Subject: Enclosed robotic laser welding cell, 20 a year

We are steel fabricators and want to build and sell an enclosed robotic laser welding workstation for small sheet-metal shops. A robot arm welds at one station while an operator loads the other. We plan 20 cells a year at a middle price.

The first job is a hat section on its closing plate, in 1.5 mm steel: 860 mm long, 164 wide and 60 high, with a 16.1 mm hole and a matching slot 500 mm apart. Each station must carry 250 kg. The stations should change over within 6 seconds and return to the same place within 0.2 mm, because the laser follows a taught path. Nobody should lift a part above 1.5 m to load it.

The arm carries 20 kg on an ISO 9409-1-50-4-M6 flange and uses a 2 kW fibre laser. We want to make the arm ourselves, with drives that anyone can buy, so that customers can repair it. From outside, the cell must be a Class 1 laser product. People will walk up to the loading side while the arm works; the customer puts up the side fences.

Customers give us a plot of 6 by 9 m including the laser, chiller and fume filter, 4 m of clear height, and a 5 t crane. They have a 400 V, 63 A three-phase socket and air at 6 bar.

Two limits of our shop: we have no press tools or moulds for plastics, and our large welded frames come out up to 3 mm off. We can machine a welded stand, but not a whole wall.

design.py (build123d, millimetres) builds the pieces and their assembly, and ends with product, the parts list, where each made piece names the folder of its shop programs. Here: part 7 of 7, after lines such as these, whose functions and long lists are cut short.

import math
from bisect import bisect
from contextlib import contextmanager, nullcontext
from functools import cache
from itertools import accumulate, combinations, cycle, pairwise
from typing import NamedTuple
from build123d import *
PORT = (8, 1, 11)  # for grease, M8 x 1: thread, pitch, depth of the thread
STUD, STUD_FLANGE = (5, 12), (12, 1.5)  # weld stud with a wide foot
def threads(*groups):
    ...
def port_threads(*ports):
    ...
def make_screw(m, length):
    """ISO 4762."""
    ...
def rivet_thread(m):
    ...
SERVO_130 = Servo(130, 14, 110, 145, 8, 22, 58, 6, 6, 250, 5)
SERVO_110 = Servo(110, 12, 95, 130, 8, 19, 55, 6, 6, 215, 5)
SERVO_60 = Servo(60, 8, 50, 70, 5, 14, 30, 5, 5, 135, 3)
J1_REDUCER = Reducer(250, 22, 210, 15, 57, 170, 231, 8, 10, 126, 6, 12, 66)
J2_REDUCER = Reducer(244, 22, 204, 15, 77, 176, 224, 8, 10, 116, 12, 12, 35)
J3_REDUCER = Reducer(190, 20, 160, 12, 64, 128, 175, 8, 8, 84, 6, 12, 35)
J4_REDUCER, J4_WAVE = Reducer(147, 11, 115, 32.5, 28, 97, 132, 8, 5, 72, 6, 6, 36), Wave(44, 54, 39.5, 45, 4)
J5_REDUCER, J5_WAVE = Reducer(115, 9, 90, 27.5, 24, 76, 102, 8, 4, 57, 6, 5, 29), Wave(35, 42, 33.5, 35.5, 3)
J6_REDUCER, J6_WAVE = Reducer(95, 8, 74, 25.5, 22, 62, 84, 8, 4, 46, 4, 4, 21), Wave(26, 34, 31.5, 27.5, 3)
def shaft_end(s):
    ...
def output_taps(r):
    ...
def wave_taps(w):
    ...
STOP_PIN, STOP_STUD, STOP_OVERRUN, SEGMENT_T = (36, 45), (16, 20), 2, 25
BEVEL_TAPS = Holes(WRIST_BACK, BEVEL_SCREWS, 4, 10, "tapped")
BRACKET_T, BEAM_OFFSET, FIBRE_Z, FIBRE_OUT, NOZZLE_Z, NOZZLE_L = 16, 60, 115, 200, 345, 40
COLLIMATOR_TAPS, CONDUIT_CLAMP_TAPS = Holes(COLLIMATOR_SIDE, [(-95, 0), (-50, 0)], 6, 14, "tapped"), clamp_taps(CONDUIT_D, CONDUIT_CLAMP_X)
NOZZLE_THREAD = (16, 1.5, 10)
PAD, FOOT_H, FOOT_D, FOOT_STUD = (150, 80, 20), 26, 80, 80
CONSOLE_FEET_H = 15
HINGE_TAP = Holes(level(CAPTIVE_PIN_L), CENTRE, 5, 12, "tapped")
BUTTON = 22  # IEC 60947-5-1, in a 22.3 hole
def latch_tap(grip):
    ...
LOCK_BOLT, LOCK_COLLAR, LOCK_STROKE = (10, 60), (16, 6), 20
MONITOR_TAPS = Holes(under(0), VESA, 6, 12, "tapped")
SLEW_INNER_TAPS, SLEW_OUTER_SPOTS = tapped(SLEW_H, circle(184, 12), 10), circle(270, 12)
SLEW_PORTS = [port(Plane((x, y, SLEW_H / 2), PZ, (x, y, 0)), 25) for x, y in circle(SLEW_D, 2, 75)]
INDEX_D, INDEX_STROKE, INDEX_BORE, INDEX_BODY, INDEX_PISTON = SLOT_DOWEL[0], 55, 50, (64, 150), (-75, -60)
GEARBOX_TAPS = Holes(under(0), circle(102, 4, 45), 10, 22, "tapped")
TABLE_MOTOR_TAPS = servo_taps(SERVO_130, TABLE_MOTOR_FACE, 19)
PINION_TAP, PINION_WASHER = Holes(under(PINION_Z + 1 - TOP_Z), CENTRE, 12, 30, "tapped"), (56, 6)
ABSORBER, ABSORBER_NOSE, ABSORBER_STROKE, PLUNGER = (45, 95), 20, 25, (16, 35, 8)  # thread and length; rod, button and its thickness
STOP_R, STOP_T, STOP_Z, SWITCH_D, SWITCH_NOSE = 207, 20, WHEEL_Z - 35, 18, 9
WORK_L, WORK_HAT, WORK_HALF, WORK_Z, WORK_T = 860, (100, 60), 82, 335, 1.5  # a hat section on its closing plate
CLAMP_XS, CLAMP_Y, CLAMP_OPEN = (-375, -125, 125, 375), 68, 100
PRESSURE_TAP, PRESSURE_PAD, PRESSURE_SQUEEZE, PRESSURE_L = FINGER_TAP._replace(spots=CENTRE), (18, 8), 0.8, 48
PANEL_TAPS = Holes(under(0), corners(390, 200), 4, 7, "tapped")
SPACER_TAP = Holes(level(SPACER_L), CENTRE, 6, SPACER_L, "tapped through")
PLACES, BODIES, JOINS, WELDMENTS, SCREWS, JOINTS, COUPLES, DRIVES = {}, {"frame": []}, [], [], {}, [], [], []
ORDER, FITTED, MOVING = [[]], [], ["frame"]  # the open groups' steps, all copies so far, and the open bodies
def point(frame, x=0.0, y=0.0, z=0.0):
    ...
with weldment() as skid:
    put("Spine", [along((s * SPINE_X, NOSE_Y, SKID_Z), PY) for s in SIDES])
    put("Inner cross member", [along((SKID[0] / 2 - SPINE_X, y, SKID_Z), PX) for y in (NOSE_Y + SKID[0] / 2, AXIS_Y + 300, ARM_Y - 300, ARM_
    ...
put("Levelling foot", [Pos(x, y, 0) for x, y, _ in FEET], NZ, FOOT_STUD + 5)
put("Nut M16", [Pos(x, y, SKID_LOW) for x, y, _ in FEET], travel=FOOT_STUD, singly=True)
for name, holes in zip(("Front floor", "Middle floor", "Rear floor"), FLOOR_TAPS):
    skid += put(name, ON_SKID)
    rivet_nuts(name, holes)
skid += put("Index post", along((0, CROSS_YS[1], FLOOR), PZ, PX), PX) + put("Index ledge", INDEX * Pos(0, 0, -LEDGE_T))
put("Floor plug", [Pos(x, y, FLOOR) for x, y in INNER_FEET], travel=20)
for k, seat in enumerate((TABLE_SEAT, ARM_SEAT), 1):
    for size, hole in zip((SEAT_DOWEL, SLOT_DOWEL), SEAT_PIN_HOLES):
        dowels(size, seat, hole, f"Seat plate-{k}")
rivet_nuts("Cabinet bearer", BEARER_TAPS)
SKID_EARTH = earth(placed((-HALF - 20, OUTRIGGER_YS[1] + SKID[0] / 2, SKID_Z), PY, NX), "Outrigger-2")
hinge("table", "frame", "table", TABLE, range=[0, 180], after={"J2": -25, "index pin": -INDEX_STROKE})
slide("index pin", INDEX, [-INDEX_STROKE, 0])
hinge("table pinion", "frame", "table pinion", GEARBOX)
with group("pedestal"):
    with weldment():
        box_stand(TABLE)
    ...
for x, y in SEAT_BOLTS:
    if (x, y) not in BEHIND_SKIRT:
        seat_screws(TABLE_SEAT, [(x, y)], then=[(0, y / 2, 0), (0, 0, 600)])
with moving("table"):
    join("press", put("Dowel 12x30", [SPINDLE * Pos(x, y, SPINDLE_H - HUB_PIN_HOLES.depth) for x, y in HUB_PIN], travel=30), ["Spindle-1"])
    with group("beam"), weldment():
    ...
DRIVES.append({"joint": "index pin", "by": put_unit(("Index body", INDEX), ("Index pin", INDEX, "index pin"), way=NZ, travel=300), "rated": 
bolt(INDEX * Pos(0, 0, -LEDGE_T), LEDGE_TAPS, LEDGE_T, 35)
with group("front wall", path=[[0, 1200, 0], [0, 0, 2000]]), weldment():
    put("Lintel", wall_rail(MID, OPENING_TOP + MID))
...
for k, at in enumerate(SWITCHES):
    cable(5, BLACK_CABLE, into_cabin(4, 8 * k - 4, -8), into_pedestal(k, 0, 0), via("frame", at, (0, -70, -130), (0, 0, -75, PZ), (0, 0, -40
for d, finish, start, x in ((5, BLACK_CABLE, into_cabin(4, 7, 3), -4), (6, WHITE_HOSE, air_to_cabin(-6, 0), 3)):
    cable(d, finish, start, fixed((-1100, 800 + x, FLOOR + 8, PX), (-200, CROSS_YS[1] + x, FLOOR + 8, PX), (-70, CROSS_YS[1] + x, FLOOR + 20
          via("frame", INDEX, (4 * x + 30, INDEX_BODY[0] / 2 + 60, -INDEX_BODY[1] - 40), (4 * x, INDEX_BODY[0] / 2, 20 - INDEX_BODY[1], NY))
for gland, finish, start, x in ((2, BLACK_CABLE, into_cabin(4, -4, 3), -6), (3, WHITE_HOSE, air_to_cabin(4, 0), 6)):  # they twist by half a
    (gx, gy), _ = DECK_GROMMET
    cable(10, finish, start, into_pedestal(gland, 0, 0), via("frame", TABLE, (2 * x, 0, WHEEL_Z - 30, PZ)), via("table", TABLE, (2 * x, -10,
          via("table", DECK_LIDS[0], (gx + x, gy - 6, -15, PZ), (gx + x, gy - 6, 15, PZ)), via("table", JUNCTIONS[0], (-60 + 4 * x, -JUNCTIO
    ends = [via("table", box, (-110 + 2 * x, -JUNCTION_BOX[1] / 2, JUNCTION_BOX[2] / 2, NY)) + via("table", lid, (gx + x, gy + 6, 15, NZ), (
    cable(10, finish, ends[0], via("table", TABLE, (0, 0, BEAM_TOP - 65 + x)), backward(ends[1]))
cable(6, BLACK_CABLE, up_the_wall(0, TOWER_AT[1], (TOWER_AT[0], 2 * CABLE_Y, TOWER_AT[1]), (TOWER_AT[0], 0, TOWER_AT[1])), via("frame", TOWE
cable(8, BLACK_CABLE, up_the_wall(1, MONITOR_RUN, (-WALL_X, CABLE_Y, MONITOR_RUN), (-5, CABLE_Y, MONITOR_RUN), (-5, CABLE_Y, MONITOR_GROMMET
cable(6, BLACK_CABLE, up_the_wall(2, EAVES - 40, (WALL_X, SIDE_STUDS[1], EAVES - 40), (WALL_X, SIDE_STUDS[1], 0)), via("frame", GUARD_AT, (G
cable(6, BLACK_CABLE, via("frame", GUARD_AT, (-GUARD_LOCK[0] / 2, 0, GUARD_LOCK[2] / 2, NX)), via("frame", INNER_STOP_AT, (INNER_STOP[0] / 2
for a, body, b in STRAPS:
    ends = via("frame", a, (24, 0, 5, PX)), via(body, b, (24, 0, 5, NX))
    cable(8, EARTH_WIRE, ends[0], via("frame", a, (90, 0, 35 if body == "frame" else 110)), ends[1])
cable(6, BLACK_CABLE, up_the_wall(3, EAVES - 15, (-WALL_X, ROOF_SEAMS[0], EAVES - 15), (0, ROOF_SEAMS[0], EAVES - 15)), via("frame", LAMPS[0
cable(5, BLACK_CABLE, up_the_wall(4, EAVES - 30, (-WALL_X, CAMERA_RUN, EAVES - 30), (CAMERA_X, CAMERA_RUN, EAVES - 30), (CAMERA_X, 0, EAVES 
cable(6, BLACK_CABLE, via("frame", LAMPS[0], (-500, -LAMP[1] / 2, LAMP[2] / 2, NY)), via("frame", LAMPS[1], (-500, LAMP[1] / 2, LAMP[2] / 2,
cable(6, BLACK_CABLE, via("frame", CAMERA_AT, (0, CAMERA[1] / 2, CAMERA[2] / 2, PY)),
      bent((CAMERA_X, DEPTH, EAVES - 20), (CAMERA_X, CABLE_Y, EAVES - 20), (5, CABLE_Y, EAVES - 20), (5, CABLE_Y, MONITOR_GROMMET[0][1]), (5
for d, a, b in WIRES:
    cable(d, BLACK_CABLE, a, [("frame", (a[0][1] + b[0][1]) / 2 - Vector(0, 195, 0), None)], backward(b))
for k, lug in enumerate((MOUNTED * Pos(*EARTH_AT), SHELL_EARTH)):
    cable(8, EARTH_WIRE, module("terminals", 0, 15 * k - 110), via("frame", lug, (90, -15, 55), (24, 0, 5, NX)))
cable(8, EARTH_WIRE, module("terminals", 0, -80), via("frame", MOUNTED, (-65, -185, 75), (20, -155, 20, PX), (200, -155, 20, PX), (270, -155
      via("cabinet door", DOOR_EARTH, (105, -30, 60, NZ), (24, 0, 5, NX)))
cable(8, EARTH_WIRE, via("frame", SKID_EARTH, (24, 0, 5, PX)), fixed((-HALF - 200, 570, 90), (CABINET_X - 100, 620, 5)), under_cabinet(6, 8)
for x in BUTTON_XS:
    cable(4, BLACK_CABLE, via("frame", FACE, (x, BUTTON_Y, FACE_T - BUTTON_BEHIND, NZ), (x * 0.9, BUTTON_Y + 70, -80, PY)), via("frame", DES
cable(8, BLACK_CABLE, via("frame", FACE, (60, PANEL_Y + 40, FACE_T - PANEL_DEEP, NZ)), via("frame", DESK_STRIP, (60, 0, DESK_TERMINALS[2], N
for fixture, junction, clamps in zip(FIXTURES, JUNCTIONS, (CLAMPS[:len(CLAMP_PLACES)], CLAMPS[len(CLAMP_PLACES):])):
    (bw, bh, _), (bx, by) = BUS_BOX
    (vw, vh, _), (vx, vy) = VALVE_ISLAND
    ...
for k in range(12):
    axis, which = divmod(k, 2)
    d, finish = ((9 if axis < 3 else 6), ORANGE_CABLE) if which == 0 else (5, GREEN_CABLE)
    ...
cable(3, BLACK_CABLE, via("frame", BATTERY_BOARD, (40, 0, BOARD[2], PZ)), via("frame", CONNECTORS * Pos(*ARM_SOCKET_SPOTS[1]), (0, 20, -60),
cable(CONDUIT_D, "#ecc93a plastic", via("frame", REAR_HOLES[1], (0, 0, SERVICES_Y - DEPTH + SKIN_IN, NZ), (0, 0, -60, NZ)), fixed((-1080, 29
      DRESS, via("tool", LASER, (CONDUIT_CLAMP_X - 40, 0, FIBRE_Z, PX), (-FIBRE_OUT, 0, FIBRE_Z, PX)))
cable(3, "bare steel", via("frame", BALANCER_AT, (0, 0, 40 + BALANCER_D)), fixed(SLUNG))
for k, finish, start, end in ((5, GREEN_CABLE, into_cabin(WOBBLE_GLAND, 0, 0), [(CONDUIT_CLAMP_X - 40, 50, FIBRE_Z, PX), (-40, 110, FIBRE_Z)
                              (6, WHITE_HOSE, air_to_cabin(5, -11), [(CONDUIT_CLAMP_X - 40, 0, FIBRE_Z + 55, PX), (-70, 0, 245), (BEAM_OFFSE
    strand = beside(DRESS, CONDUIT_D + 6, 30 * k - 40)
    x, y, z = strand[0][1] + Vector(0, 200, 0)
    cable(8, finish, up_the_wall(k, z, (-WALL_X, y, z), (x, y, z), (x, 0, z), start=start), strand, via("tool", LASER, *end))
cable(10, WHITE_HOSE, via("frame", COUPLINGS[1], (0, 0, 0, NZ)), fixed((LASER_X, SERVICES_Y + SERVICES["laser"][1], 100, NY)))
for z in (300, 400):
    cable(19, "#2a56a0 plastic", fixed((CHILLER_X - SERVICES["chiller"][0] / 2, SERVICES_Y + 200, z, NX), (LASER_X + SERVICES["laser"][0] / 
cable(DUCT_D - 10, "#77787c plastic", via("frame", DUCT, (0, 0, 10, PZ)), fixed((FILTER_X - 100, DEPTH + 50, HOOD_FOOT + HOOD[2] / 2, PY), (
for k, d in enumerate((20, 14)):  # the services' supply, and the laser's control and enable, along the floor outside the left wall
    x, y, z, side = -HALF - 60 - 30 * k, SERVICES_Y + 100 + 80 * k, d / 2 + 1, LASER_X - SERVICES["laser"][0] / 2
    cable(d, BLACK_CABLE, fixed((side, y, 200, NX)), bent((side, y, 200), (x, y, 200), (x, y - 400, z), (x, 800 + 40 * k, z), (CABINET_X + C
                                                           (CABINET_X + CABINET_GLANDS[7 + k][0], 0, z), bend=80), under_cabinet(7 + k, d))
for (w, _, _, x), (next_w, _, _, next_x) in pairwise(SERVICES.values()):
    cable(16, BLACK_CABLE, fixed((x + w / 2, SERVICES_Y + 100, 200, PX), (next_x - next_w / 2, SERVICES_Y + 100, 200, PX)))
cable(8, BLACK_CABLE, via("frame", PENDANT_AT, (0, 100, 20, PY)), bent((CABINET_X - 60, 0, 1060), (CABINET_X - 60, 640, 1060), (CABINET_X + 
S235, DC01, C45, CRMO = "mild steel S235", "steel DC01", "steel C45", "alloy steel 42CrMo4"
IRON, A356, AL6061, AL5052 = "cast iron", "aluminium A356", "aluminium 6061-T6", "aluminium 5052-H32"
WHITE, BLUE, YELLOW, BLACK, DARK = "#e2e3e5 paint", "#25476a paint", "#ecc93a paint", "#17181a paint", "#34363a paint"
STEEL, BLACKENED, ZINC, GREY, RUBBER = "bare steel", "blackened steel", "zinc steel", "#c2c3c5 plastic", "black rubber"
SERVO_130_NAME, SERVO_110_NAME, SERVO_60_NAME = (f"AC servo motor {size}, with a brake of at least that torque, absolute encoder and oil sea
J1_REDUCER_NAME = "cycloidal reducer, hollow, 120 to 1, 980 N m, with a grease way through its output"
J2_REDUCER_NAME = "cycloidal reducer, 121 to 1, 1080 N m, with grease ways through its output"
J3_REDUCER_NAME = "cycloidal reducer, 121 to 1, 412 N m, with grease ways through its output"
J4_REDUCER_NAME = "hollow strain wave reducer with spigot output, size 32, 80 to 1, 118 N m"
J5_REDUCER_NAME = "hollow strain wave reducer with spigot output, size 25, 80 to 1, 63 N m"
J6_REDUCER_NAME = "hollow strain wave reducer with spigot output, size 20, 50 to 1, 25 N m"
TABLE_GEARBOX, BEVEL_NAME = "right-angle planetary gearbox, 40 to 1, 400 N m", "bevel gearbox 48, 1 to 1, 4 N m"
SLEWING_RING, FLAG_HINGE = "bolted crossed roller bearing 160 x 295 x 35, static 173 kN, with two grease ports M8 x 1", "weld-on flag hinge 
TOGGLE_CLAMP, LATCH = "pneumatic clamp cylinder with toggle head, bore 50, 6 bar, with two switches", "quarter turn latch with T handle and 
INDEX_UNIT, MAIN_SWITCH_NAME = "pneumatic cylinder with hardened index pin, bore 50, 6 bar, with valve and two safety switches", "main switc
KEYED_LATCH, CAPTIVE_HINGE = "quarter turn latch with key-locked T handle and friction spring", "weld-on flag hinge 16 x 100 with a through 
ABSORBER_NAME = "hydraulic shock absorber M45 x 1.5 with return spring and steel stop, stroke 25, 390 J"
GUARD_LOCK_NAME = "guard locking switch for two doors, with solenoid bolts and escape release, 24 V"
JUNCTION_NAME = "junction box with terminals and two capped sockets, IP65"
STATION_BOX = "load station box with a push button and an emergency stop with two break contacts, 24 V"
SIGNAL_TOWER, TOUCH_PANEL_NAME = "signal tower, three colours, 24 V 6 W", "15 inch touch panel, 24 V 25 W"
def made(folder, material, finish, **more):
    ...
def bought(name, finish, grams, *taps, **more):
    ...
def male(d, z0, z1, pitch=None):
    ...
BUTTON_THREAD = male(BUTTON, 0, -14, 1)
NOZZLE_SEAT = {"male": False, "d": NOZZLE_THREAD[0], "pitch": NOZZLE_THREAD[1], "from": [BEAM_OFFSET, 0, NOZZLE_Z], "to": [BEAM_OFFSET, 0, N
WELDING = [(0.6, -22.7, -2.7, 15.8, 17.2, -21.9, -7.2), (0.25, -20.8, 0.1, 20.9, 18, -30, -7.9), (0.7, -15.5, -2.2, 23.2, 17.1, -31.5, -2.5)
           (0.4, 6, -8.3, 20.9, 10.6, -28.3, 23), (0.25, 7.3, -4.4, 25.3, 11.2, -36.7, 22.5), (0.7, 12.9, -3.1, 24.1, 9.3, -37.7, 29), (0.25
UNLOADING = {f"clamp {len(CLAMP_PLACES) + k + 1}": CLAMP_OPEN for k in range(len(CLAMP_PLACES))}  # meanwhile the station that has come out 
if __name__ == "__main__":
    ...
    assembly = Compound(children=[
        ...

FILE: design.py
        *copies("Screw M3x20", make_screw(3, 20)),  # Screw M3x20
        *copies("Screw M4x8", make_screw(4, 8)),  # Screw M4x8
        *copies("Screw M4x10", make_screw(4, 10)),  # Screw M4x10
        *copies("Screw M4x12", make_screw(4, 12)),  # Screw M4x12
        *copies("Screw M4x14", make_screw(4, 14)),  # Screw M4x14
        *copies("Screw M4x16", make_screw(4, 16)),  # Screw M4x16
        *copies("Screw M4x20", make_screw(4, 20)),  # Screw M4x20
        *copies("Screw M5x6", make_screw(5, 6)),  # Screw M5x6
        *copies("Screw M5x8", make_screw(5, 8)),  # Screw M5x8
        *copies("Screw M5x10", make_screw(5, 10)),  # Screw M5x10
        *copies("Screw M5x12", make_screw(5, 12)),  # Screw M5x12
        *copies("Screw M5x14", make_screw(5, 14)),  # Screw M5x14
        *copies("Screw M5x16", make_screw(5, 16)),  # Screw M5x16
        *copies("Screw M5x20", make_screw(5, 20)),  # Screw M5x20
        *copies("Screw M6x12", make_screw(6, 12)),  # Screw M6x12
        *copies("Screw M6x20", make_screw(6, 20)),  # Screw M6x20
        *copies("Screw M6x25", make_screw(6, 25)),  # Screw M6x25
        *copies("Screw M6x55", make_screw(6, 55)),  # Screw M6x55
        *copies("Screw M6x65", make_screw(6, 65)),  # Screw M6x65
        *copies("Screw M8x25", make_screw(8, 25)),  # Screw M8x25
        *copies("Screw M8x30", make_screw(8, 30)),  # Screw M8x30
        *copies("Screw M8x35", make_screw(8, 35)),  # Screw M8x35
        *copies("Screw M8x50", make_screw(8, 50)),  # Screw M8x50
        *copies("Screw M8x60", make_screw(8, 60)),  # Screw M8x60
        *copies("Screw M10x30", make_screw(10, 30)),  # Screw M10x30
        *copies("Screw M10x35", make_screw(10, 35)),  # Screw M10x35
        *copies("Screw M10x40", make_screw(10, 40)),  # Screw M10x40
        *copies("Screw M10x55", make_screw(10, 55)),  # Screw M10x55
        *copies("Screw M10x65", make_screw(10, 65)),  # Screw M10x65
        *copies("Screw M10x100", make_screw(10, 100)),  # Screw M10x100
        *copies("Screw M12x25", make_screw(12, 25)),  # Screw M12x25
        *copies("Screw M12x30", make_screw(12, 30)),  # Screw M12x30
        *copies("Screw M12x35", make_screw(12, 35)),  # Screw M12x35
        *copies("Screw M12x40", make_screw(12, 40)),  # Screw M12x40
        *copies("Screw M12x45", make_screw(12, 45)),  # Screw M12x45
        *copies("Screw M12x50", make_screw(12, 50)),  # Screw M12x50
        *copies("Screw M16x40", make_screw(16, 40)),  # Screw M16x40
        *copies("Screw M16x45", make_screw(16, 45)),  # Screw M16x45
        *copies("Screw M16x80", make_screw(16, 80)),  # Screw M16x80
    ])

    pieces = {
        "Spine": made("spine", S235, BLACK),
        "Inner cross member": made("inner_cross_member", S235, BLACK),
        "Outer cross member": made("outer_cross_member", S235, BLACK),
        "Side rail": made("side_rail", S235, BLACK),
        "Outrigger": made("outrigger", S235, BLACK),
        "Cabinet bearer": made("cabinet_bearer", S235, BLACK),
        "Nose plate": made("nose_plate", S235, BLACK),
        "Skid cap": made("skid_cap", S235, BLACK),
        "Foot pad": made("foot_pad", S235, BLACK),
        "Seat plate": made("seat_plate", S235, BLACK),
        "Levelling foot": bought("steel machine foot M16 x 80, 1500 kg", BLACKENED, 330, threads=[male(16, FOOT_H + FOOT_STUD, FOOT_H)]),
        "Nut M16": {"bought": "ISO4032 M16"},
        "Front floor": made("front_floor", S235, BLACK),
        "Rivet nut M8": bought("knurled rivet nut M8, flush head", ZINC, 7, rivet_thread(8), material=S235),
        "Middle floor": made("middle_floor", S235, BLACK),
        "Rear floor": made("rear_floor", S235, BLACK),
        "Index post": made("index_post", S235, BLACK),
        "Index ledge": made("index_ledge", S235, BLACK),
        "Floor plug": bought("blanking grommet 56", RUBBER, 18, material="rubber"),
        "Weld stud": bought("weld stud M5 x 12 with a wide foot", "copper", 3, material=S235, threads=[male(STUD[0], STUD[1], 0)]),
        "Earth lug": bought("earth ring lug 10 mm2 for M5, with toothed lock washer", ZINC, 6, material="copper"),
        "Nut M5": {"bought": "ISO4032 M5"},
        "Foot plate": made("foot_plate", S235, BLUE),
        "Slotted bush": bought("hardened locating bush 25 x 20 with a slot 16 x 19", STEEL, 38, material="bearing steel 100Cr6"),
        "Dowel 16x40": {"bought": "ISO2338 16x40"},
        "Washer M16": {"bought": "ISO7089 M16"},
        "Stand side wall": made("stand_side_wall", S235, BLUE),
        "Pedestal front": made("pedestal_front", S235, BLUE),
        "Stop bracket": made("stop_bracket", S235, BLUE),
        "Pedestal back": made("pedestal_back", S235, BLUE),
        "Switch ledge": made("switch_ledge", S235, BLUE),
        "Gusset": made("gusset", S235, BLUE),
        "Pedestal top": made("pedestal_top", S235, BLUE),
        "Station switch": bought("inductive safety switch M18, 24 V", "chrome", 60, threads=[male(SWITCH_D, 0, -39, 1)]),
        "Panel nut M18": bought("lock nut M18 x 1", "black plastic", 4, threads=[{**male(18, 0, -5, 1), "male": False}]),
        "Bearing seat": made("bearing_seat", C45, BLACKENED),
        "Slewing ring outer": bought(SLEWING_RING, STEEL, 6546, material="bearing steel 100Cr6", threads=port_threads(*SLEW_PORTS)),
        "Slewing ring inner": bought(SLEWING_RING, STEEL, 4854, SLEW_INNER_TAPS, material="bearing steel 100Cr6"),
        "Bearing guard": made("bearing_guard", DC01, BLUE),
        "Guard seal": bought("light seal band 26 x 4, glued to a ring", RUBBER, 115, material="rubber EPDM"),
        "Gearbox case": bought(TABLE_GEARBOX, DARK, 9500, GEARBOX_TAPS, TABLE_MOTOR_TAPS),
        "Gearbox output": bought(TABLE_GEARBOX, STEEL, 3800, PINION_TAP),
        "Gearbox input": bought(TABLE_GEARBOX, STEEL, 900),
        "Spindle": made("spindle", C45, BLACKENED),
        "Wheel": made("wheel", CRMO, STEEL),
        "Stop dog": made("stop_dog", S235, BLACKENED),
        "Index body": bought(INDEX_UNIT, "#2b2c2e paint", 3200),
        "Index pin": bought(INDEX_UNIT, STEEL, 410),
        "Pinion": made("pinion", CRMO, STEEL),
        "Pinion washer": made("pinion_washer", S235, BLACKENED),
        "Absorber body": bought(ABSORBER_NAME, BLACKENED, 950, threads=[male(ABSORBER[0], 0, ABSORBER_NOSE - ABSORBER[1], 1.5)]),
        "Absorber plunger": bought(ABSORBER_NAME, STEEL, 180),
        "Panel nut M45": bought("steel lock nut M45 x 1.5", BLACKENED, 30, threads=[{**male(45, 0, -5, 1.5), "male": False}]),
        "Grease nipple": bought("grease nipple M8x1, DIN 71412 A", ZINC, 4.4, threads=[male(PORT[0], 0, -5.5, PORT[1])]),
        "Servo 130 case": bought(SERVO_130_NAME, BLACK, 9500),
        "Servo 130 rotor": bought(SERVO_130_NAME, STEEL, 2600, shaft_end(SERVO_130)),
        "Service lid": made("service_lid", S235, BLUE),
        "Gland M12": bought("cable gland M12 x 1.5", "black plastic", 5, threads=[male(12, 0, -11, 1.5)]),
        "Panel nut M12": bought("lock nut M12 x 1.5", "black plastic", 1, threads=[{**male(12, 0, -5, 1.5), "male": False}]),
        "Gland M25": bought("cable gland M25 x 1.5", "black plastic", 20, threads=[male(25, 0, -11, 1.5)]),
        "Panel nut M25": bought("lock nut M25 x 1.5", "black plastic", 4, threads=[{**male(25, 0, -5, 1.5), "male": False}]),
        "Rating plate": made("rating_plate", AL5052, "#a9a9ad paint"),
        "Dowel 12x30": {"bought": "ISO2338 12x30"},
        "Hub plate": made("hub_plate", S235, BLUE),
        "Beam cross member": made("beam_cross_member", S235, BLUE),
        "Beam rail": made("beam_rail", S235, BLUE),
        "Beam end": made("beam_end", S235, BLUE),
        "Deck": made("deck", S235, BLUE),
        "Lap plate": made("lap_plate", DC01, BLUE),
        "Index block": made("index_block", S235, BLUE),
        "Index bush": bought("hardened locating bush 25 x 25 with a slot 16 x 19", STEEL, 47, material="bearing steel 100Cr6"),
        "Fixture pad": made("fixture_pad", S235, BLUE),
        "Rivet nut M10": bought("knurled rivet nut M10, flush head", ZINC, 11, rivet_thread(10), material=S235),
        "Rivet nut M4": bought("knurled rivet nut M4, flush head", ZINC, 1.5, rivet_thread(4), material=S235),
        "Deck lid": made("deck_lid", DC01, BLUE),
        "Deck grommet": bought("grommet 56 for four cables", RUBBER, 22, material="rubber"),
        "Partition saddle": made("partition_saddle", S235, YELLOW),
        "Partition foot": made("partition_foot", S235, YELLOW),
        "Partition stile": made("partition_stile", S235, YELLOW),
        "Partition sill": made("partition_sill", S235, YELLOW),
        "Partition top rail": made("partition_top_rail", S235, YELLOW),
        "Partition inner skin": made("partition_inner_skin", DC01, YELLOW),
        "Partition middle skin": made("partition_middle_skin", DC01, YELLOW),
        "Partition left skin": made("partition_left_skin", DC01, YELLOW),
        "Partition right skin": made("partition_right_skin", DC01, YELLOW),
        "Top lip": made("top_lip", S235, BLACK),
        "Side lip": made("side_lip", S235, BLACK),
        "Bottom lip": made("bottom_lip", S235, BLACK),
        "Side seal": bought("light seal profile 30 x 20 with two flaps 1 thick, side length", RUBBER, 130, material="rubber EPDM", flexible=True),
        "Top seal": bought("light seal profile 30 x 20 with two flaps 1 thick, top length", RUBBER, 410, material="rubber EPDM", flexible=True),
        "Bottom seal": bought("light seal profile 30 x 20 with two flaps 1 thick, bottom length", RUBBER, 140, material="rubber EPDM", flexible=True),
        "Saddle seal": bought("foam strip 40 x 14", RUBBER, 60, material="foam"),
        "Lintel": made("lintel", S235, WHITE),
        "Post": made("post", S235, WHITE),
        "Header stud": made("header_stud", S235, WHITE),
        "End rail": made("end_rail", S235, WHITE),
        "Skirt sill": made("skirt_sill", S235, WHITE),
        "Skirt stud": made("skirt_stud", S235, WHITE),
        "Skirt rail": made("skirt_rail", S235, WHITE),
        "Header middle skin": made("header_middle_skin", DC01, WHITE),
        "Header left skin": made("header_left_skin", DC01, WHITE),
        "Header right skin": made("header_right_skin", DC01, WHITE),
        "Skirt skin": made("skirt_skin", DC01, WHITE),
        "Monitor plate": made("monitor_plate", S235, WHITE),
        "Liner": made("liner", DC01, WHITE),
        "Skirt liner": made("skirt_liner", DC01, WHITE),
        "Large washer M8": bought("thick washer DIN 6340 M8, tempered", BLACKENED, 11, material=C45),
        "Apron": made("apron", "rubber EPDM", RUBBER),
        "Junction box": bought(JUNCTION_NAME, GREY, 3200),
        "Junction socket": bought(JUNCTION_NAME, "black plastic", 30),
        "Station tag": bought("coded station tag in its cover", "#d9a414 plastic", 350),
        "Dowel 20x40": {"bought": "ISO2338 20x40"},
        "Fixture plate": made("fixture_plate", S235, DARK),
        "Locator": made("locator", C45, BLACKENED),
        "Large washer M12": bought("thick washer DIN 6340 M12, tempered", BLACKENED, 32, material=C45),
        "Dowel 8x24": {"bought": "ISO2338 8x24"},
        "Stand foot": made("stand_foot", S235, BLACKENED),
        "Blade": made("blade", S235, BLACKENED),
        "Workpiece": bought("hat section on its closing plate, 1.5 sheet", BLACKENED, 4500, prop=True),
        "Clamp body": bought(TOGGLE_CLAMP, "#2b2c2e paint", 2600),
        "Clamp lever": bought(TOGGLE_CLAMP, BLACKENED, 500),
        "Finger": made("finger", S235, BLACKENED),
        "Pressure screw": bought("pressure screw M8 with a rubber pad 18 x 8", RUBBER, 20, material="rubber", threads=[male(8, PRESSURE_L, PRESSURE_PAD[1] + 3)]),
        "Nut M8": {"bought": "ISO4032 M8"},
        "Button box": bought(STATION_BOX, "#d8d8dc plastic", 700),
        "Loaded button": bought(STATION_BOX, "#3a3c42 plastic", 12),
        "Station stop": bought(STATION_BOX, "#d23a3a plastic", 35),
        "Valve island": bought("valve island, eight 5/2 valves and 16 inputs, 24 V", "#c4c6ca paint", 1400),
        "Regulator": bought("pressure regulator with gauge, 10 bar", "#c4c6ca paint", 350),
        "Dump valve": bought("two-channel safety dump valve with spool switches and silencer, 24 V, 10 bar", "#2b2c2e paint", 650),
        "Bus box": bought("field bus module, 32 inputs, 24 V", "#e4e2dc plastic", 900),
        "Sensor box": bought("part sensor in its guard, 24 V", "#2b2c2e paint", 600),
        "Riser wall": made("riser_wall", S235, BLUE),
        "Riser top": made("riser_top", S235, BLUE),
        "Turret": made("turret", IRON, YELLOW),
        "Shaft seal": bought("radial shaft seal 65 x 80 x 8, DIN 3760", RUBBER, 25, material="rubber"),
        "J1 reducer case": bought(J1_REDUCER_NAME, STEEL, 9000),
        "J1 reducer output": bought(J1_REDUCER_NAME, STEEL, 9500, output_taps(J1_REDUCER)),
        "O-ring 205x3": {"bought": "ORING 205x3"},
        "O-ring 65x2": {"bought": "ORING 65x2"},
        "Dowel 8x20": {"bought": "ISO2338 8x20"},
        "Stop pin": bought("stop pin M16 with a polyurethane sleeve 36 x 45", "black plastic", 240, threads=[male(STOP_STUD[0], 0, -STOP_STUD[1])]),
        "Centre tube": made("centre_tube", C45, STEEL),
        "Arm base": made("arm_base", IRON, YELLOW),
        "O-ring 10x2": {"bought": "ORING 10x2"},
        "J1 stop": made("j1_stop", S235, BLACKENED),
        "Connector plate": made("connector_plate", AL5052, DARK),
        "Standoff": {"bought": "STANDOFF M3x8"},
        "Arm socket": bought("circular panel socket M32, 26 poles, coded", "chrome", 110, threads=[male(32, 0, -14, 1.5)]),
        "Power socket": bought("heavy-duty panel socket, size 16 B, 40 poles and earth, 500 V 16 A", "#8d8d90 paint", 330),
        "Panel nut M32": bought("lock nut M32 x 1.5", "black plastic", 4, threads=[{**male(32, 0, -5, 1.5), "male": False}]),
        "Battery board": made("battery_board", "FR4", "green plastic"),
        "J1 input gear": bought(J1_REDUCER_NAME, STEEL, 450),
        "O-ring 114x2": {"bought": "ORING 114x2"},
        "J2 reducer case": bought(J2_REDUCER_NAME, STEEL, 9500),
        "J2 reducer output": bought(J2_REDUCER_NAME, STEEL, 10500, output_taps(J2_REDUCER)),
        "O-ring 199x3": {"bought": "ORING 199x3"},
        "J2 stop": made("j2_stop", S235, BLACKENED),
        "Harness arm": made("harness_arm", S235, ZINC),
        "Harness clamp": bought("pipe clamp for 40, DIN 3015", "black plastic", 70, material="PA6"),
        "Port plug": bought("taper screw plug M8x1, DIN 906", ZINC, 2.5, threads=[male(PORT[0], 0, -8, PORT[1])]),
        "J2 input gear": bought(J2_REDUCER_NAME, STEEL, 450),
        "Upper arm": made("upper_arm", A356, YELLOW),
        "O-ring 90x2": {"bought": "ORING 90x2"},
        "O-ring 60x2": {"bought": "ORING 60x2"},
        "J2 load ring": made("j2_load_ring", C45, BLACKENED),
        "J3 load ring": made("j3_load_ring", C45, BLACKENED),
        "Elbow": made("elbow", A356, YELLOW),
        "J3 reducer case": bought(J3_REDUCER_NAME, STEEL, 4600),
        "J3 reducer output": bought(J3_REDUCER_NAME, STEEL, 4400, output_taps(J3_REDUCER)),
        "O-ring 155x3": {"bought": "ORING 155x3"},
        "O-ring 99x2": {"bought": "ORING 99x2"},
        "J3 stop": made("j3_stop", S235, BLACKENED),
        "Servo 110 case": bought(SERVO_110_NAME, BLACK, 6100),
        "Servo 110 rotor": bought(SERVO_110_NAME, STEEL, 1500, shaft_end(SERVO_110)),
        "J3 input gear": bought(J3_REDUCER_NAME, STEEL, 420),
        "Shoulder cover": made("shoulder_cover", AL5052, DARK),
        "Elbow cover": made("elbow_cover", AL5052, DARK),
        "J4 reducer case": bought(J4_REDUCER_NAME, STEEL, 3060),
        "J4 reducer output": bought(J4_REDUCER_NAME, STEEL, 900, output_taps(J4_REDUCER)),
        "J4 wave generator": bought(J4_REDUCER_NAME, STEEL, 400, wave_taps(J4_WAVE)),
        "Dowel 4x12": {"bought": "ISO2338 4x12"},
        "J4 input pulley": bought("timing pulley HTD 5M, 36 teeth, bored for J4", "aluminium", 65),
        "J4 motor plate": made("j4_motor_plate", S235, ZINC),
        "Servo 60 case": bought(SERVO_60_NAME, BLACK, 1400),
        "Servo 60 rotor": bought(SERVO_60_NAME, STEEL, 300, shaft_end(SERVO_60)),
        "Washer M5": {"bought": "ISO7089 M5"},
        "J4 motor pulley": bought("timing pulley HTD 5M, 36 teeth, keyed bore 14, for J4", "aluminium", 110),
        "J4 belt": bought("timing belt HTD 5M, 330 x 9", RUBBER, 12, material="rubber", flexible=True),
        "Forearm flange": made("forearm_flange", C45, YELLOW),
        "Wire tube": made("wire_tube", AL6061, "aluminium"),
        "Forearm tube": made("forearm_tube", AL6061, YELLOW),
        "Wrist housing": made("wrist_housing", A356, YELLOW),
        "J5 reducer case": bought(J5_REDUCER_NAME, STEEL, 1428),
        "J5 reducer output": bought(J5_REDUCER_NAME, STEEL, 420, output_taps(J5_REDUCER)),
        "J5 wave generator": bought(J5_REDUCER_NAME, STEEL, 200, wave_taps(J5_WAVE)),
        "Wrist": made("wrist", AL6061, YELLOW),
        "Bevel box": bought(BEVEL_NAME, "aluminium", 380, BEVEL_TAPS),
        "Bevel input": bought(BEVEL_NAME, STEEL, 38),
        "Bevel output": bought(BEVEL_NAME, STEEL, 35),
        "Wrist lid": made("wrist_lid", AL5052, DARK),
        "J6 reducer case": bought(J6_REDUCER_NAME, STEEL, 880),
        "J6 reducer output": bought(J6_REDUCER_NAME, STEEL, 260, output_taps(J6_REDUCER)),
        "J6 wave generator": bought(J6_REDUCER_NAME, STEEL, 120, wave_taps(J6_WAVE)),
        "J6 hub": made("j6_hub", C45, BLACKENED),
        "Cross shaft": made("cross_shaft", C45, BLACKENED),
        "J5 input pulley": bought("timing pulley HTD 5M, 36 teeth, bored for J5", "aluminium", 65),
        "Bearing outer ring": {"bought": "BEARING 6001"},
        "Bearing inner ring": {"bought": "BEARING 6001"},
        "Bearing retainer": made("bearing_retainer", S235, BLACKENED),
        "Wrist motor plate": made("wrist_motor_plate", S235, ZINC),
        "J5 motor pulley": bought("timing pulley HTD 5M, 36 teeth, keyed bore 14, for J5", "aluminium", 110),
        "J6 motor pulley": bought("timing pulley HTD 5M, 36 teeth, keyed bore 14, for J6", "aluminium", 110),
        "J5 belt": bought("timing belt HTD 5M, 500 x 9", RUBBER, 18, material="rubber", flexible=True),
        "Cross pulley": bought("timing pulley HTD 5M, 36 teeth, bore 12 with flat", "aluminium", 90),
        "J6 belt": bought("timing belt HTD 5M, 700 x 9", RUBBER, 25, material="rubber", flexible=True),
        "Belt cover": made("belt_cover", "PA12", DARK),
        "Bay lid": made("bay_lid", AL5052, DARK),
        "Tool flange": made("tool_flange", C45, BLACKENED),
        "Dowel 6x16": {"bought": "ISO2338 6x16"},
        "Head bracket": made("head_bracket", AL6061, "aluminium"),
        "Laser head": bought("wobble welding head, 2 kW, QBH, with a dowel hole and slot in its foot", "#2b2c2e paint", 4200, threads=[NOZZLE_SEAT, *threads(COLLIMATOR_TAPS)]),
        "Conduit arm": made("conduit_arm", AL5052, "aluminium"),
        "Conduit clamp": bought("pipe clamp for 30, DIN 3015", "black plastic", 50, material="PA6"),
        "Nozzle": made("nozzle", "copper", "copper", threads=[male(NOZZLE_THREAD[0], -3, -NOZZLE_THREAD[2], NOZZLE_THREAD[1])]),
        "Stud": made("stud", S235, WHITE),
        "Rear nogging": made("rear_nogging", S235, WHITE),
        "Rear lower skin": made("rear_lower_skin", DC01, WHITE),
        "Rear upper skin": made("rear_upper_skin", DC01, WHITE),
        "Inlet cowl": made("inlet_cowl", DC01, WHITE),
        "Wall liner": made("wall_liner", DC01, WHITE),
        "Side wall rail": made("side_wall_rail", S235, WHITE),
        "End stud": made("end_stud", S235, WHITE),
        "Short nogging": made("short_nogging", S235, WHITE),
        "Long nogging": made("long_nogging", S235, WHITE),
        "Middle bay skin": made("middle_bay_skin", DC01, WHITE),
        "Rear bay skin": made("rear_bay_skin", DC01, WHITE),
        "Upper front skin": made("upper_front_skin", DC01, WHITE),
        "Upper rear skin": made("upper_rear_skin", DC01, WHITE),

        "Front bay skin": made("front_bay_skin", DC01, WHITE),
        "Front liner": made("front_liner", DC01, WHITE),
        "Packer": made("packer", S235, WHITE),
        "Door mullion": made("door_mullion", S235, WHITE),
        "Jamb strip": made("jamb_strip", DC01, WHITE),
        "Left hinge pin": bought("left-hand " + FLAG_HINGE, WHITE, 108, material=S235),
        "Right hinge pin": bought("right-hand " + FLAG_HINGE, WHITE, 108, material=S235),
        "Roof side rail": made("roof_side_rail", S235, WHITE),
        "Roof end rail": made("roof_end_rail", S235, WHITE),
        "Roof cap": made("roof_cap", S235, WHITE),
        "Roof rib": made("roof_rib", S235, WHITE),
        "Lamp rib": made("lamp_rib", S235, WHITE),
        "Camera rib": made("camera_rib", S235, WHITE),
        "Hood rib": made("hood_rib", S235, WHITE),
        "Front roof skin": made("front_roof_skin", DC01, WHITE),
        "Middle roof skin": made("middle_roof_skin", DC01, WHITE),
        "Rear roof skin": made("rear_roof_skin", DC01, WHITE),
        "Hood": made("hood", DC01, WHITE),
        "Hood front": made("hood_front", DC01, WHITE),
        "Hood back": made("hood_back", DC01, WHITE),
        "Duct collar": made("duct_collar", DC01, WHITE),
        "Cabin lamp": bought("LED machine lamp 24 V 36 W", "white plastic", 1500),
        "Camera": bought("process camera 24 V 4 W", "black plastic", 200),
        "Conduit hanger": bought("sliding holder for a conduit of 30", "black plastic", 130, material="PA6"),
        "Balancer": bought("spring balancer, 2 to 4 kg, with 2 m of rope", "#2b2c2e plastic", 900),
        "Guard switch": bought(GUARD_LOCK_NAME, "#d9a414 plastic", 520),
        "Lock bolt": bought(GUARD_LOCK_NAME, STEEL, 42),
        "Inner stop": bought("emergency stop in its case, two break contacts", "#d9a414 plastic", 220),
        "Door skin": made("door_skin", DC01, WHITE),
        "Hinge stile": made("hinge_stile", S235, WHITE),
        "Latch stile": made("latch_stile", S235, WHITE),
        "Door rail": made("door_rail", S235, WHITE),
        "Door liner": made("door_liner", DC01, WHITE),
        "Left hinge socket": bought("left-hand " + FLAG_HINGE, WHITE, 72, material=S235),
        "Door tag": bought("coded guard tag with an eye for the bolt", ZINC, 150),
        "Latch body": bought(LATCH, "chrome", 55, threads=[male(BUTTON, 0, -14, 1)]),
        "Door latch handle": bought(LATCH, "chrome", 110, latch_tap(DOOR_GRIP)),
        "Panel nut M22": bought("lock nut M22 x 1", "black plastic", 4, threads=[{**male(22, 0, -5, 1), "male": False}]),
        "Door cam": made("door_cam", S235, ZINC),
        "Window gasket": bought("window H profile, 2 mm sheet and 6 mm pane", RUBBER, 950, material="rubber EPDM"),
        "Window pane": bought("laser safety pane, 1070 nm, 6 mm", "#3c3f3d plastic", 1800, material="acrylic"),
        "Right hinge socket": bought("right-hand " + FLAG_HINGE, WHITE, 72, material=S235),
        "Monitor bracket": made("monitor_bracket", S235, BLACK),
        "Rivet nut M6": bought("knurled rivet nut M6, flush head", ZINC, 4, rivet_thread(6), material=S235),
        "Monitor": bought("37 inch monitor, 230 V 60 W", "#0d0d0f plastic", 6500, MONITOR_TAPS),
        "Name plate": made("name_plate", AL5052, "#a9a9ad paint"),
        "Tower base": bought(SIGNAL_TOWER, "#d8d8dc plastic", 380),
        "Green lens": bought(SIGNAL_TOWER, "#7fae4e plastic", 60),
        "Amber lens": bought(SIGNAL_TOWER, "#f0a52a plastic", 60),
        "Red lens": bought(SIGNAL_TOWER, "#e2452f plastic", 60),
        "Monitor grommet": bought("grommet 56", RUBBER, 25, material="rubber"),
        "Middle grommet": bought("membrane grommet 56", "#8d8d90 plastic", 28, material="rubber"),
        "Blind grommet": bought("membrane grommet 32", "#55555a plastic", 8, material="rubber"),
        "Service grommet": bought("grommet 90", RUBBER, 45, material="rubber"),
        "Conduit grommet": bought("split grommet 56 for a conduit of 30", RUBBER, 22, material="rubber"),
        "Cabinet floor": made("cabinet_floor", DC01, WHITE),
        "Cabinet shell": made("cabinet_shell", DC01, WHITE),
        "Latch keeper": made("latch_keeper", DC01, WHITE),
        "Cabinet frame": made("cabinet_frame", DC01, WHITE),
        "Cabinet top": made("cabinet_top", DC01, WHITE),
        "Cabinet hood": made("cabinet_hood", DC01, DARK),
        "Cabinet hinge pin": bought(CAPTIVE_HINGE, WHITE, 113, HINGE_TAP, material=S235),
        "Gland M32": bought("cable gland M32 x 1.5", "black plastic", 32, threads=[male(32, 0, -11, 1.5)]),
        "Spacer": bought("hexagon spacer M6 x 20", ZINC, 9, SPACER_TAP),
        "Mounting plate": made("mounting_plate", S235, ZINC),
        "Rail": bought("top hat rail 35 x 7.5, 480 long", ZINC, 160, material="galvanised steel DX51D"),
        "Service breaker": bought("circuit breaker, 3 poles, 400 V 32 A", GREY, 380, material="PA6"),
        "Drive breaker": bought("circuit breaker, 3 poles, 400 V 16 A", GREY, 380, material="PA6"),
        "Control breaker": bought("circuit breaker, 3 poles, 400 V 6 A", GREY, 380, material="PA6"),
        "Contactor": bought("contactor, 3 poles, 25 A, coil 24 V", GREY, 420, material="PA6"),
        "Supply": bought("power supply 400 V to 24 V, 20 A, with four fused outputs", GREY, 1200, material="PA6"),
        "Safety controller": bought("safety controller, 28 inputs and six two-channel outputs, 24 V", GREY, 450, material="PA6"),
        "Plc": bought("PLC with field bus, 24 V", GREY, 750, material="PA6"),
        "Monitor breaker": bought("residual current breaker, 230 V 6 A, 30 mA", GREY, 200, material="PA6"),
        "Relay bank": bought("bank of eight relays, 24 V 6 A", GREY, 300, material="PA6"),
        "Terminals": bought("row of terminal blocks with earth terminals", GREY, 700, material="PA6"),
        "Servo drive": bought("servo drive 400 V 3 kW with safe torque off and a built-in braking resistor", "black plastic", 2600),
        "Wobble controller": bought("wobble controller with two mirror drivers, 24 V 3 A", GREY, 800),
        "Air unit": bought("air filter with drain, dump valve, silencer and a valve for the air knife, 24 V, 10 bar", GREY, 1500),
        "Main switch": bought(MAIN_SWITCH_NAME, "#c0281e plastic", 70, threads=[BUTTON_THREAD]),
        "Switch block": bought(MAIN_SWITCH_NAME, GREY, 210),
        "Cabinet door": made("cabinet_door", DC01, WHITE),
        "Cabinet gasket": bought("soft polyurethane foam gasket 20 x 24 with a closed skin, self-adhesive, glued to a ring", RUBBER, 120, material="foam"),
        "Cabinet hinge socket": bought(CAPTIVE_HINGE, WHITE, 66, material=S235),
        "Large washer M5": bought("large washer ISO7093 M5", ZINC, 1.2, material=S235),
        "Cabinet latch body": bought(KEYED_LATCH, "chrome", 55, threads=[BUTTON_THREAD]),
        "Cabinet latch handle": bought(KEYED_LATCH, "chrome", 110, latch_tap(CABINET_GRIP)),
        "Cabinet cam": made("cabinet_cam", S235, ZINC),
        "Pendant": bought("teach pendant with stop button, 24 V", "#2b2c2e plastic", 1100),
        "Console foot": made("console_foot", DC01, WHITE),
        "Ballast": made("ballast", S235, WHITE),
        "Console column": made("console_column", S235, WHITE),
        "Console gusset": made("console_gusset", S235, WHITE),
        "Desk shell": made("desk_shell", DC01, WHITE),
        "Desk side": made("desk_side", DC01, WHITE),
        "Desk strip": made("desk_strip", S235, WHITE),
        "Desk terminals": bought("row of terminal blocks on a foot", GREY, 260),
        "Rubber foot": bought("rubber foot 50 x 15 with M8 stud", RUBBER, 50, material="rubber", threads=[male(8, CONSOLE_FEET_H, CONSOLE_FEET_H + 14)]),
        "Faceplate": made("faceplate", DC01, WHITE),
        "Touch panel": bought(TOUCH_PANEL_NAME, "#3a3c42 plastic", 2600, PANEL_TAPS),
        "Touch screen": bought(TOUCH_PANEL_NAME, "#b4b8b2 plastic", 400),
        "Key switch": bought("key switch 22 mm, 24 V", "#6c7a72 plastic", 90, threads=[BUTTON_THREAD]),
        "Selector": bought("selector switch 22 mm, 24 V", "#3a3c42 plastic", 70, threads=[BUTTON_THREAD]),
        "Ready lamp": bought("pilot lamp 22 mm, 24 V", "#a9b0a8 plastic", 30, threads=[BUTTON_THREAD]),
        "Start button": bought("push button 22 mm, 24 V", "#2fa37c plastic", 60, threads=[BUTTON_THREAD]),
        "Stop button": bought("emergency stop 22 mm, two break contacts", "#d23a3a plastic", 95, threads=[BUTTON_THREAD]),
        "Legend plate": bought("self-adhesive legend plate 27 x 18", "#2b2c2e plastic", 0.6, material="ABS"),
        "Short light curtain": bought("light curtain bar 900, 24 V, with a lead of 10 m", YELLOW, 1500),
        "Long light curtain": bought("light curtain bar 1800, 24 V, with a lead of 10 m", YELLOW, 3000),
        "Mains plug": bought("plug IEC 60309, 400 V 63 A", "#c0281e plastic", 650),
        "Coupling": bought("quick coupling plug NW 7.2 with hose tail", "brass", 45),
        "Laser": bought("water-cooled fibre laser 2 kW with gas valve, 400 V 6.5 kW", WHITE, 90000),
        "Chiller": bought("water chiller, 400 V 3 kW", WHITE, 95000),
        "Filter": bought("fume filter, 400 V 2.2 kW", WHITE, 160000),
        **{name: {"bought": f"ISO4762 M{m}x{length}"} for name, (m, length) in SCREWS.items()},
    }

    product = {
        "name": "Enclosed robotic laser welding cell",
        "yearly": 20,
        "pieces": pieces,
        "bodies": BODIES,
        "joins": JOINS + [seam for names in WELDMENTS for seam in seams(names)],
        "joints": JOINTS,
        "couples": COUPLES,
        "drives": DRIVES,
        "tools": [{"on": "Tool flange-1", "at": point(LASER), "payload_kg": 20}, *[{"on": f"Fixture plate-{k}", "at": point(at, 0, 0, WORK_Z), "payload_kg": 250} for k, at in enumerate(FIXTURES, 1)]],
        # Supply: 400 V three-phase with neutral, 63 A, from the mains plug through the terminals and the main switch to three breakers.
        # Earth: from the terminals to a lug each on the mounting plate, the cabinet, its door and the skid; straps from the skid's floor to the four walls, and on to roof and doors.
        #     Motors, monitor and services have a core in their cables.
        # 400 V, 32 A: service breaker; 20 mm cable to the laser, and on to chiller and filter (20 A in all).
        # 400 V, 16 A: drive breaker, two contactors in series, servo drive; 14 mm cable to the table's motor (2.6 kW, 18 A peak) with its 24 V brake, 8 mm cable from its encoder.
        # 400 V, 6 A: control breaker; the power supply, and one phase through the 30 mA monitor breaker to the monitor.
        # 24 V, 20 A, four fused outputs: PLC, safety controller, relay bank, wobble controller, brake, guard lock, console, tower, lamps, camera, valves and sensors.
        # Safety controller, with two channels for each input and output. It has these zones:
        #     Stop: the stop buttons of console, pendant, both load stations and cabin (its cores run in the guard lock's cable). The drives brake, and then (category 1) both contactors,
        #         the dump valves and the enables of arm and laser drop.
        #     Table: the drive's safe torque is on only with the light curtains clear and both doors locked. A loader in the curtains stops the table: arm and beam stay on.
        #         That stop is of category 1 too: the drive brakes at its peak torque into its resistor, and after 0.6 s its torque goes off and the motor's brake closes.
        #         The drive watches its own speed, and holds it to 45 degrees a second in the last 15, which the shock absorbers can take.
        #         The PLC compares speed and angle with the braking curve. At 10 degrees a second over it, or past the station, it has the drive's torque taken off and the motor's brake closed.
        #     Clamps, one zone for each station: its dump valve is on only with the light curtains clear, or while the station switch reports it inside the cabin with both doors locked.
        #         Without air a shut clamp stays past centre and an open one past upright. The loader steps out and presses start on the console; then the clamps close, and the table turns.
        #         The stations' stop buttons and dump valves have cores of their own in the cable through the spindle, and pass the junction and bus boxes on terminals.
        #     Arm: enabled with both doors locked, or slowly by key switch and pendant. The guard lock draws its bolts only when table and arm stand still.
        #     Beam (14 mm cable): both doors locked, a station switch made, the index pin in, and the safe-zone unit of the arm's controller reporting the nozzle over the inner fixture.
        # PLC: touch panel and buttons (console cable); the index pin's valve and switches; the air knife's valve; 24 V and a field bus in one cable through the spindle to junction boxes,
        #     bus boxes and valve islands, which read the clamps' switches and the part sensors. The table's drive starts only when the pin's switch reports it out.
        # Wobble controller: 8 mm cable along the conduit to the head's two mirror motors.
        # Arm: its controller stands in a cabinet of its own and is left out, with its leads to the terminals. From the base's power socket each of the six motors has a cable of six cores:
        #     three phases, earth and its 24 V brake (9 mm for J1 to J3, 18 A peak for 3 s; 6 mm for J4 to J6, 8 A peak). From the round socket each has a 5 mm encoder cable.
        #     The battery board holds the encoders' count from a 3.6 V cell.
        # Air, 6 bar: coupling, filter and dump valve on the cabinet's back; to the air knife, to the index pin, and through the spindle to each fixture's own dump valve, regulator and valve island; two hoses to each clamp.
        # Shield gas: coupling, the laser's valve, conduit, head, nozzle. Fume: in by the two cowls, out by hood and duct to the filter.
        "cables": CABLES,
        "order": ORDER[0],
        "beside": BESIDE,
        "show": [{"move": {"J2": -25, "index pin": -INDEX_STROKE, **{f"clamp {k + 1}": -CLAMP_OPEN for k in OPEN_CLAMPS}, **dict.fromkeys(DOOR_BOLTS, LOCK_STROKE)}, "seconds": 0.9},
                 {"move": {"table": 180}, "seconds": 2}, {"move": {"index pin": 0}, "seconds": 0.5},
                 *[{"move": {**{f"J{k}": angle for k, angle in enumerate(pose, 1)}, **UNLOADING}, "seconds": seconds} for seconds, *pose in WELDING]],
        "spec": {"grams": 4200000, "volts": 400, "watts": 15000,
                 "flows": [{"of": "argon", "bar": 0.5, "in": point(LASER, BEAM_OFFSET, 0, NOZZLE_Z - 40), "out": point(LASER, BEAM_OFFSET, 0, NOZZLE_Z + NOZZLE_L - 3), "bore": 6}]},
    }
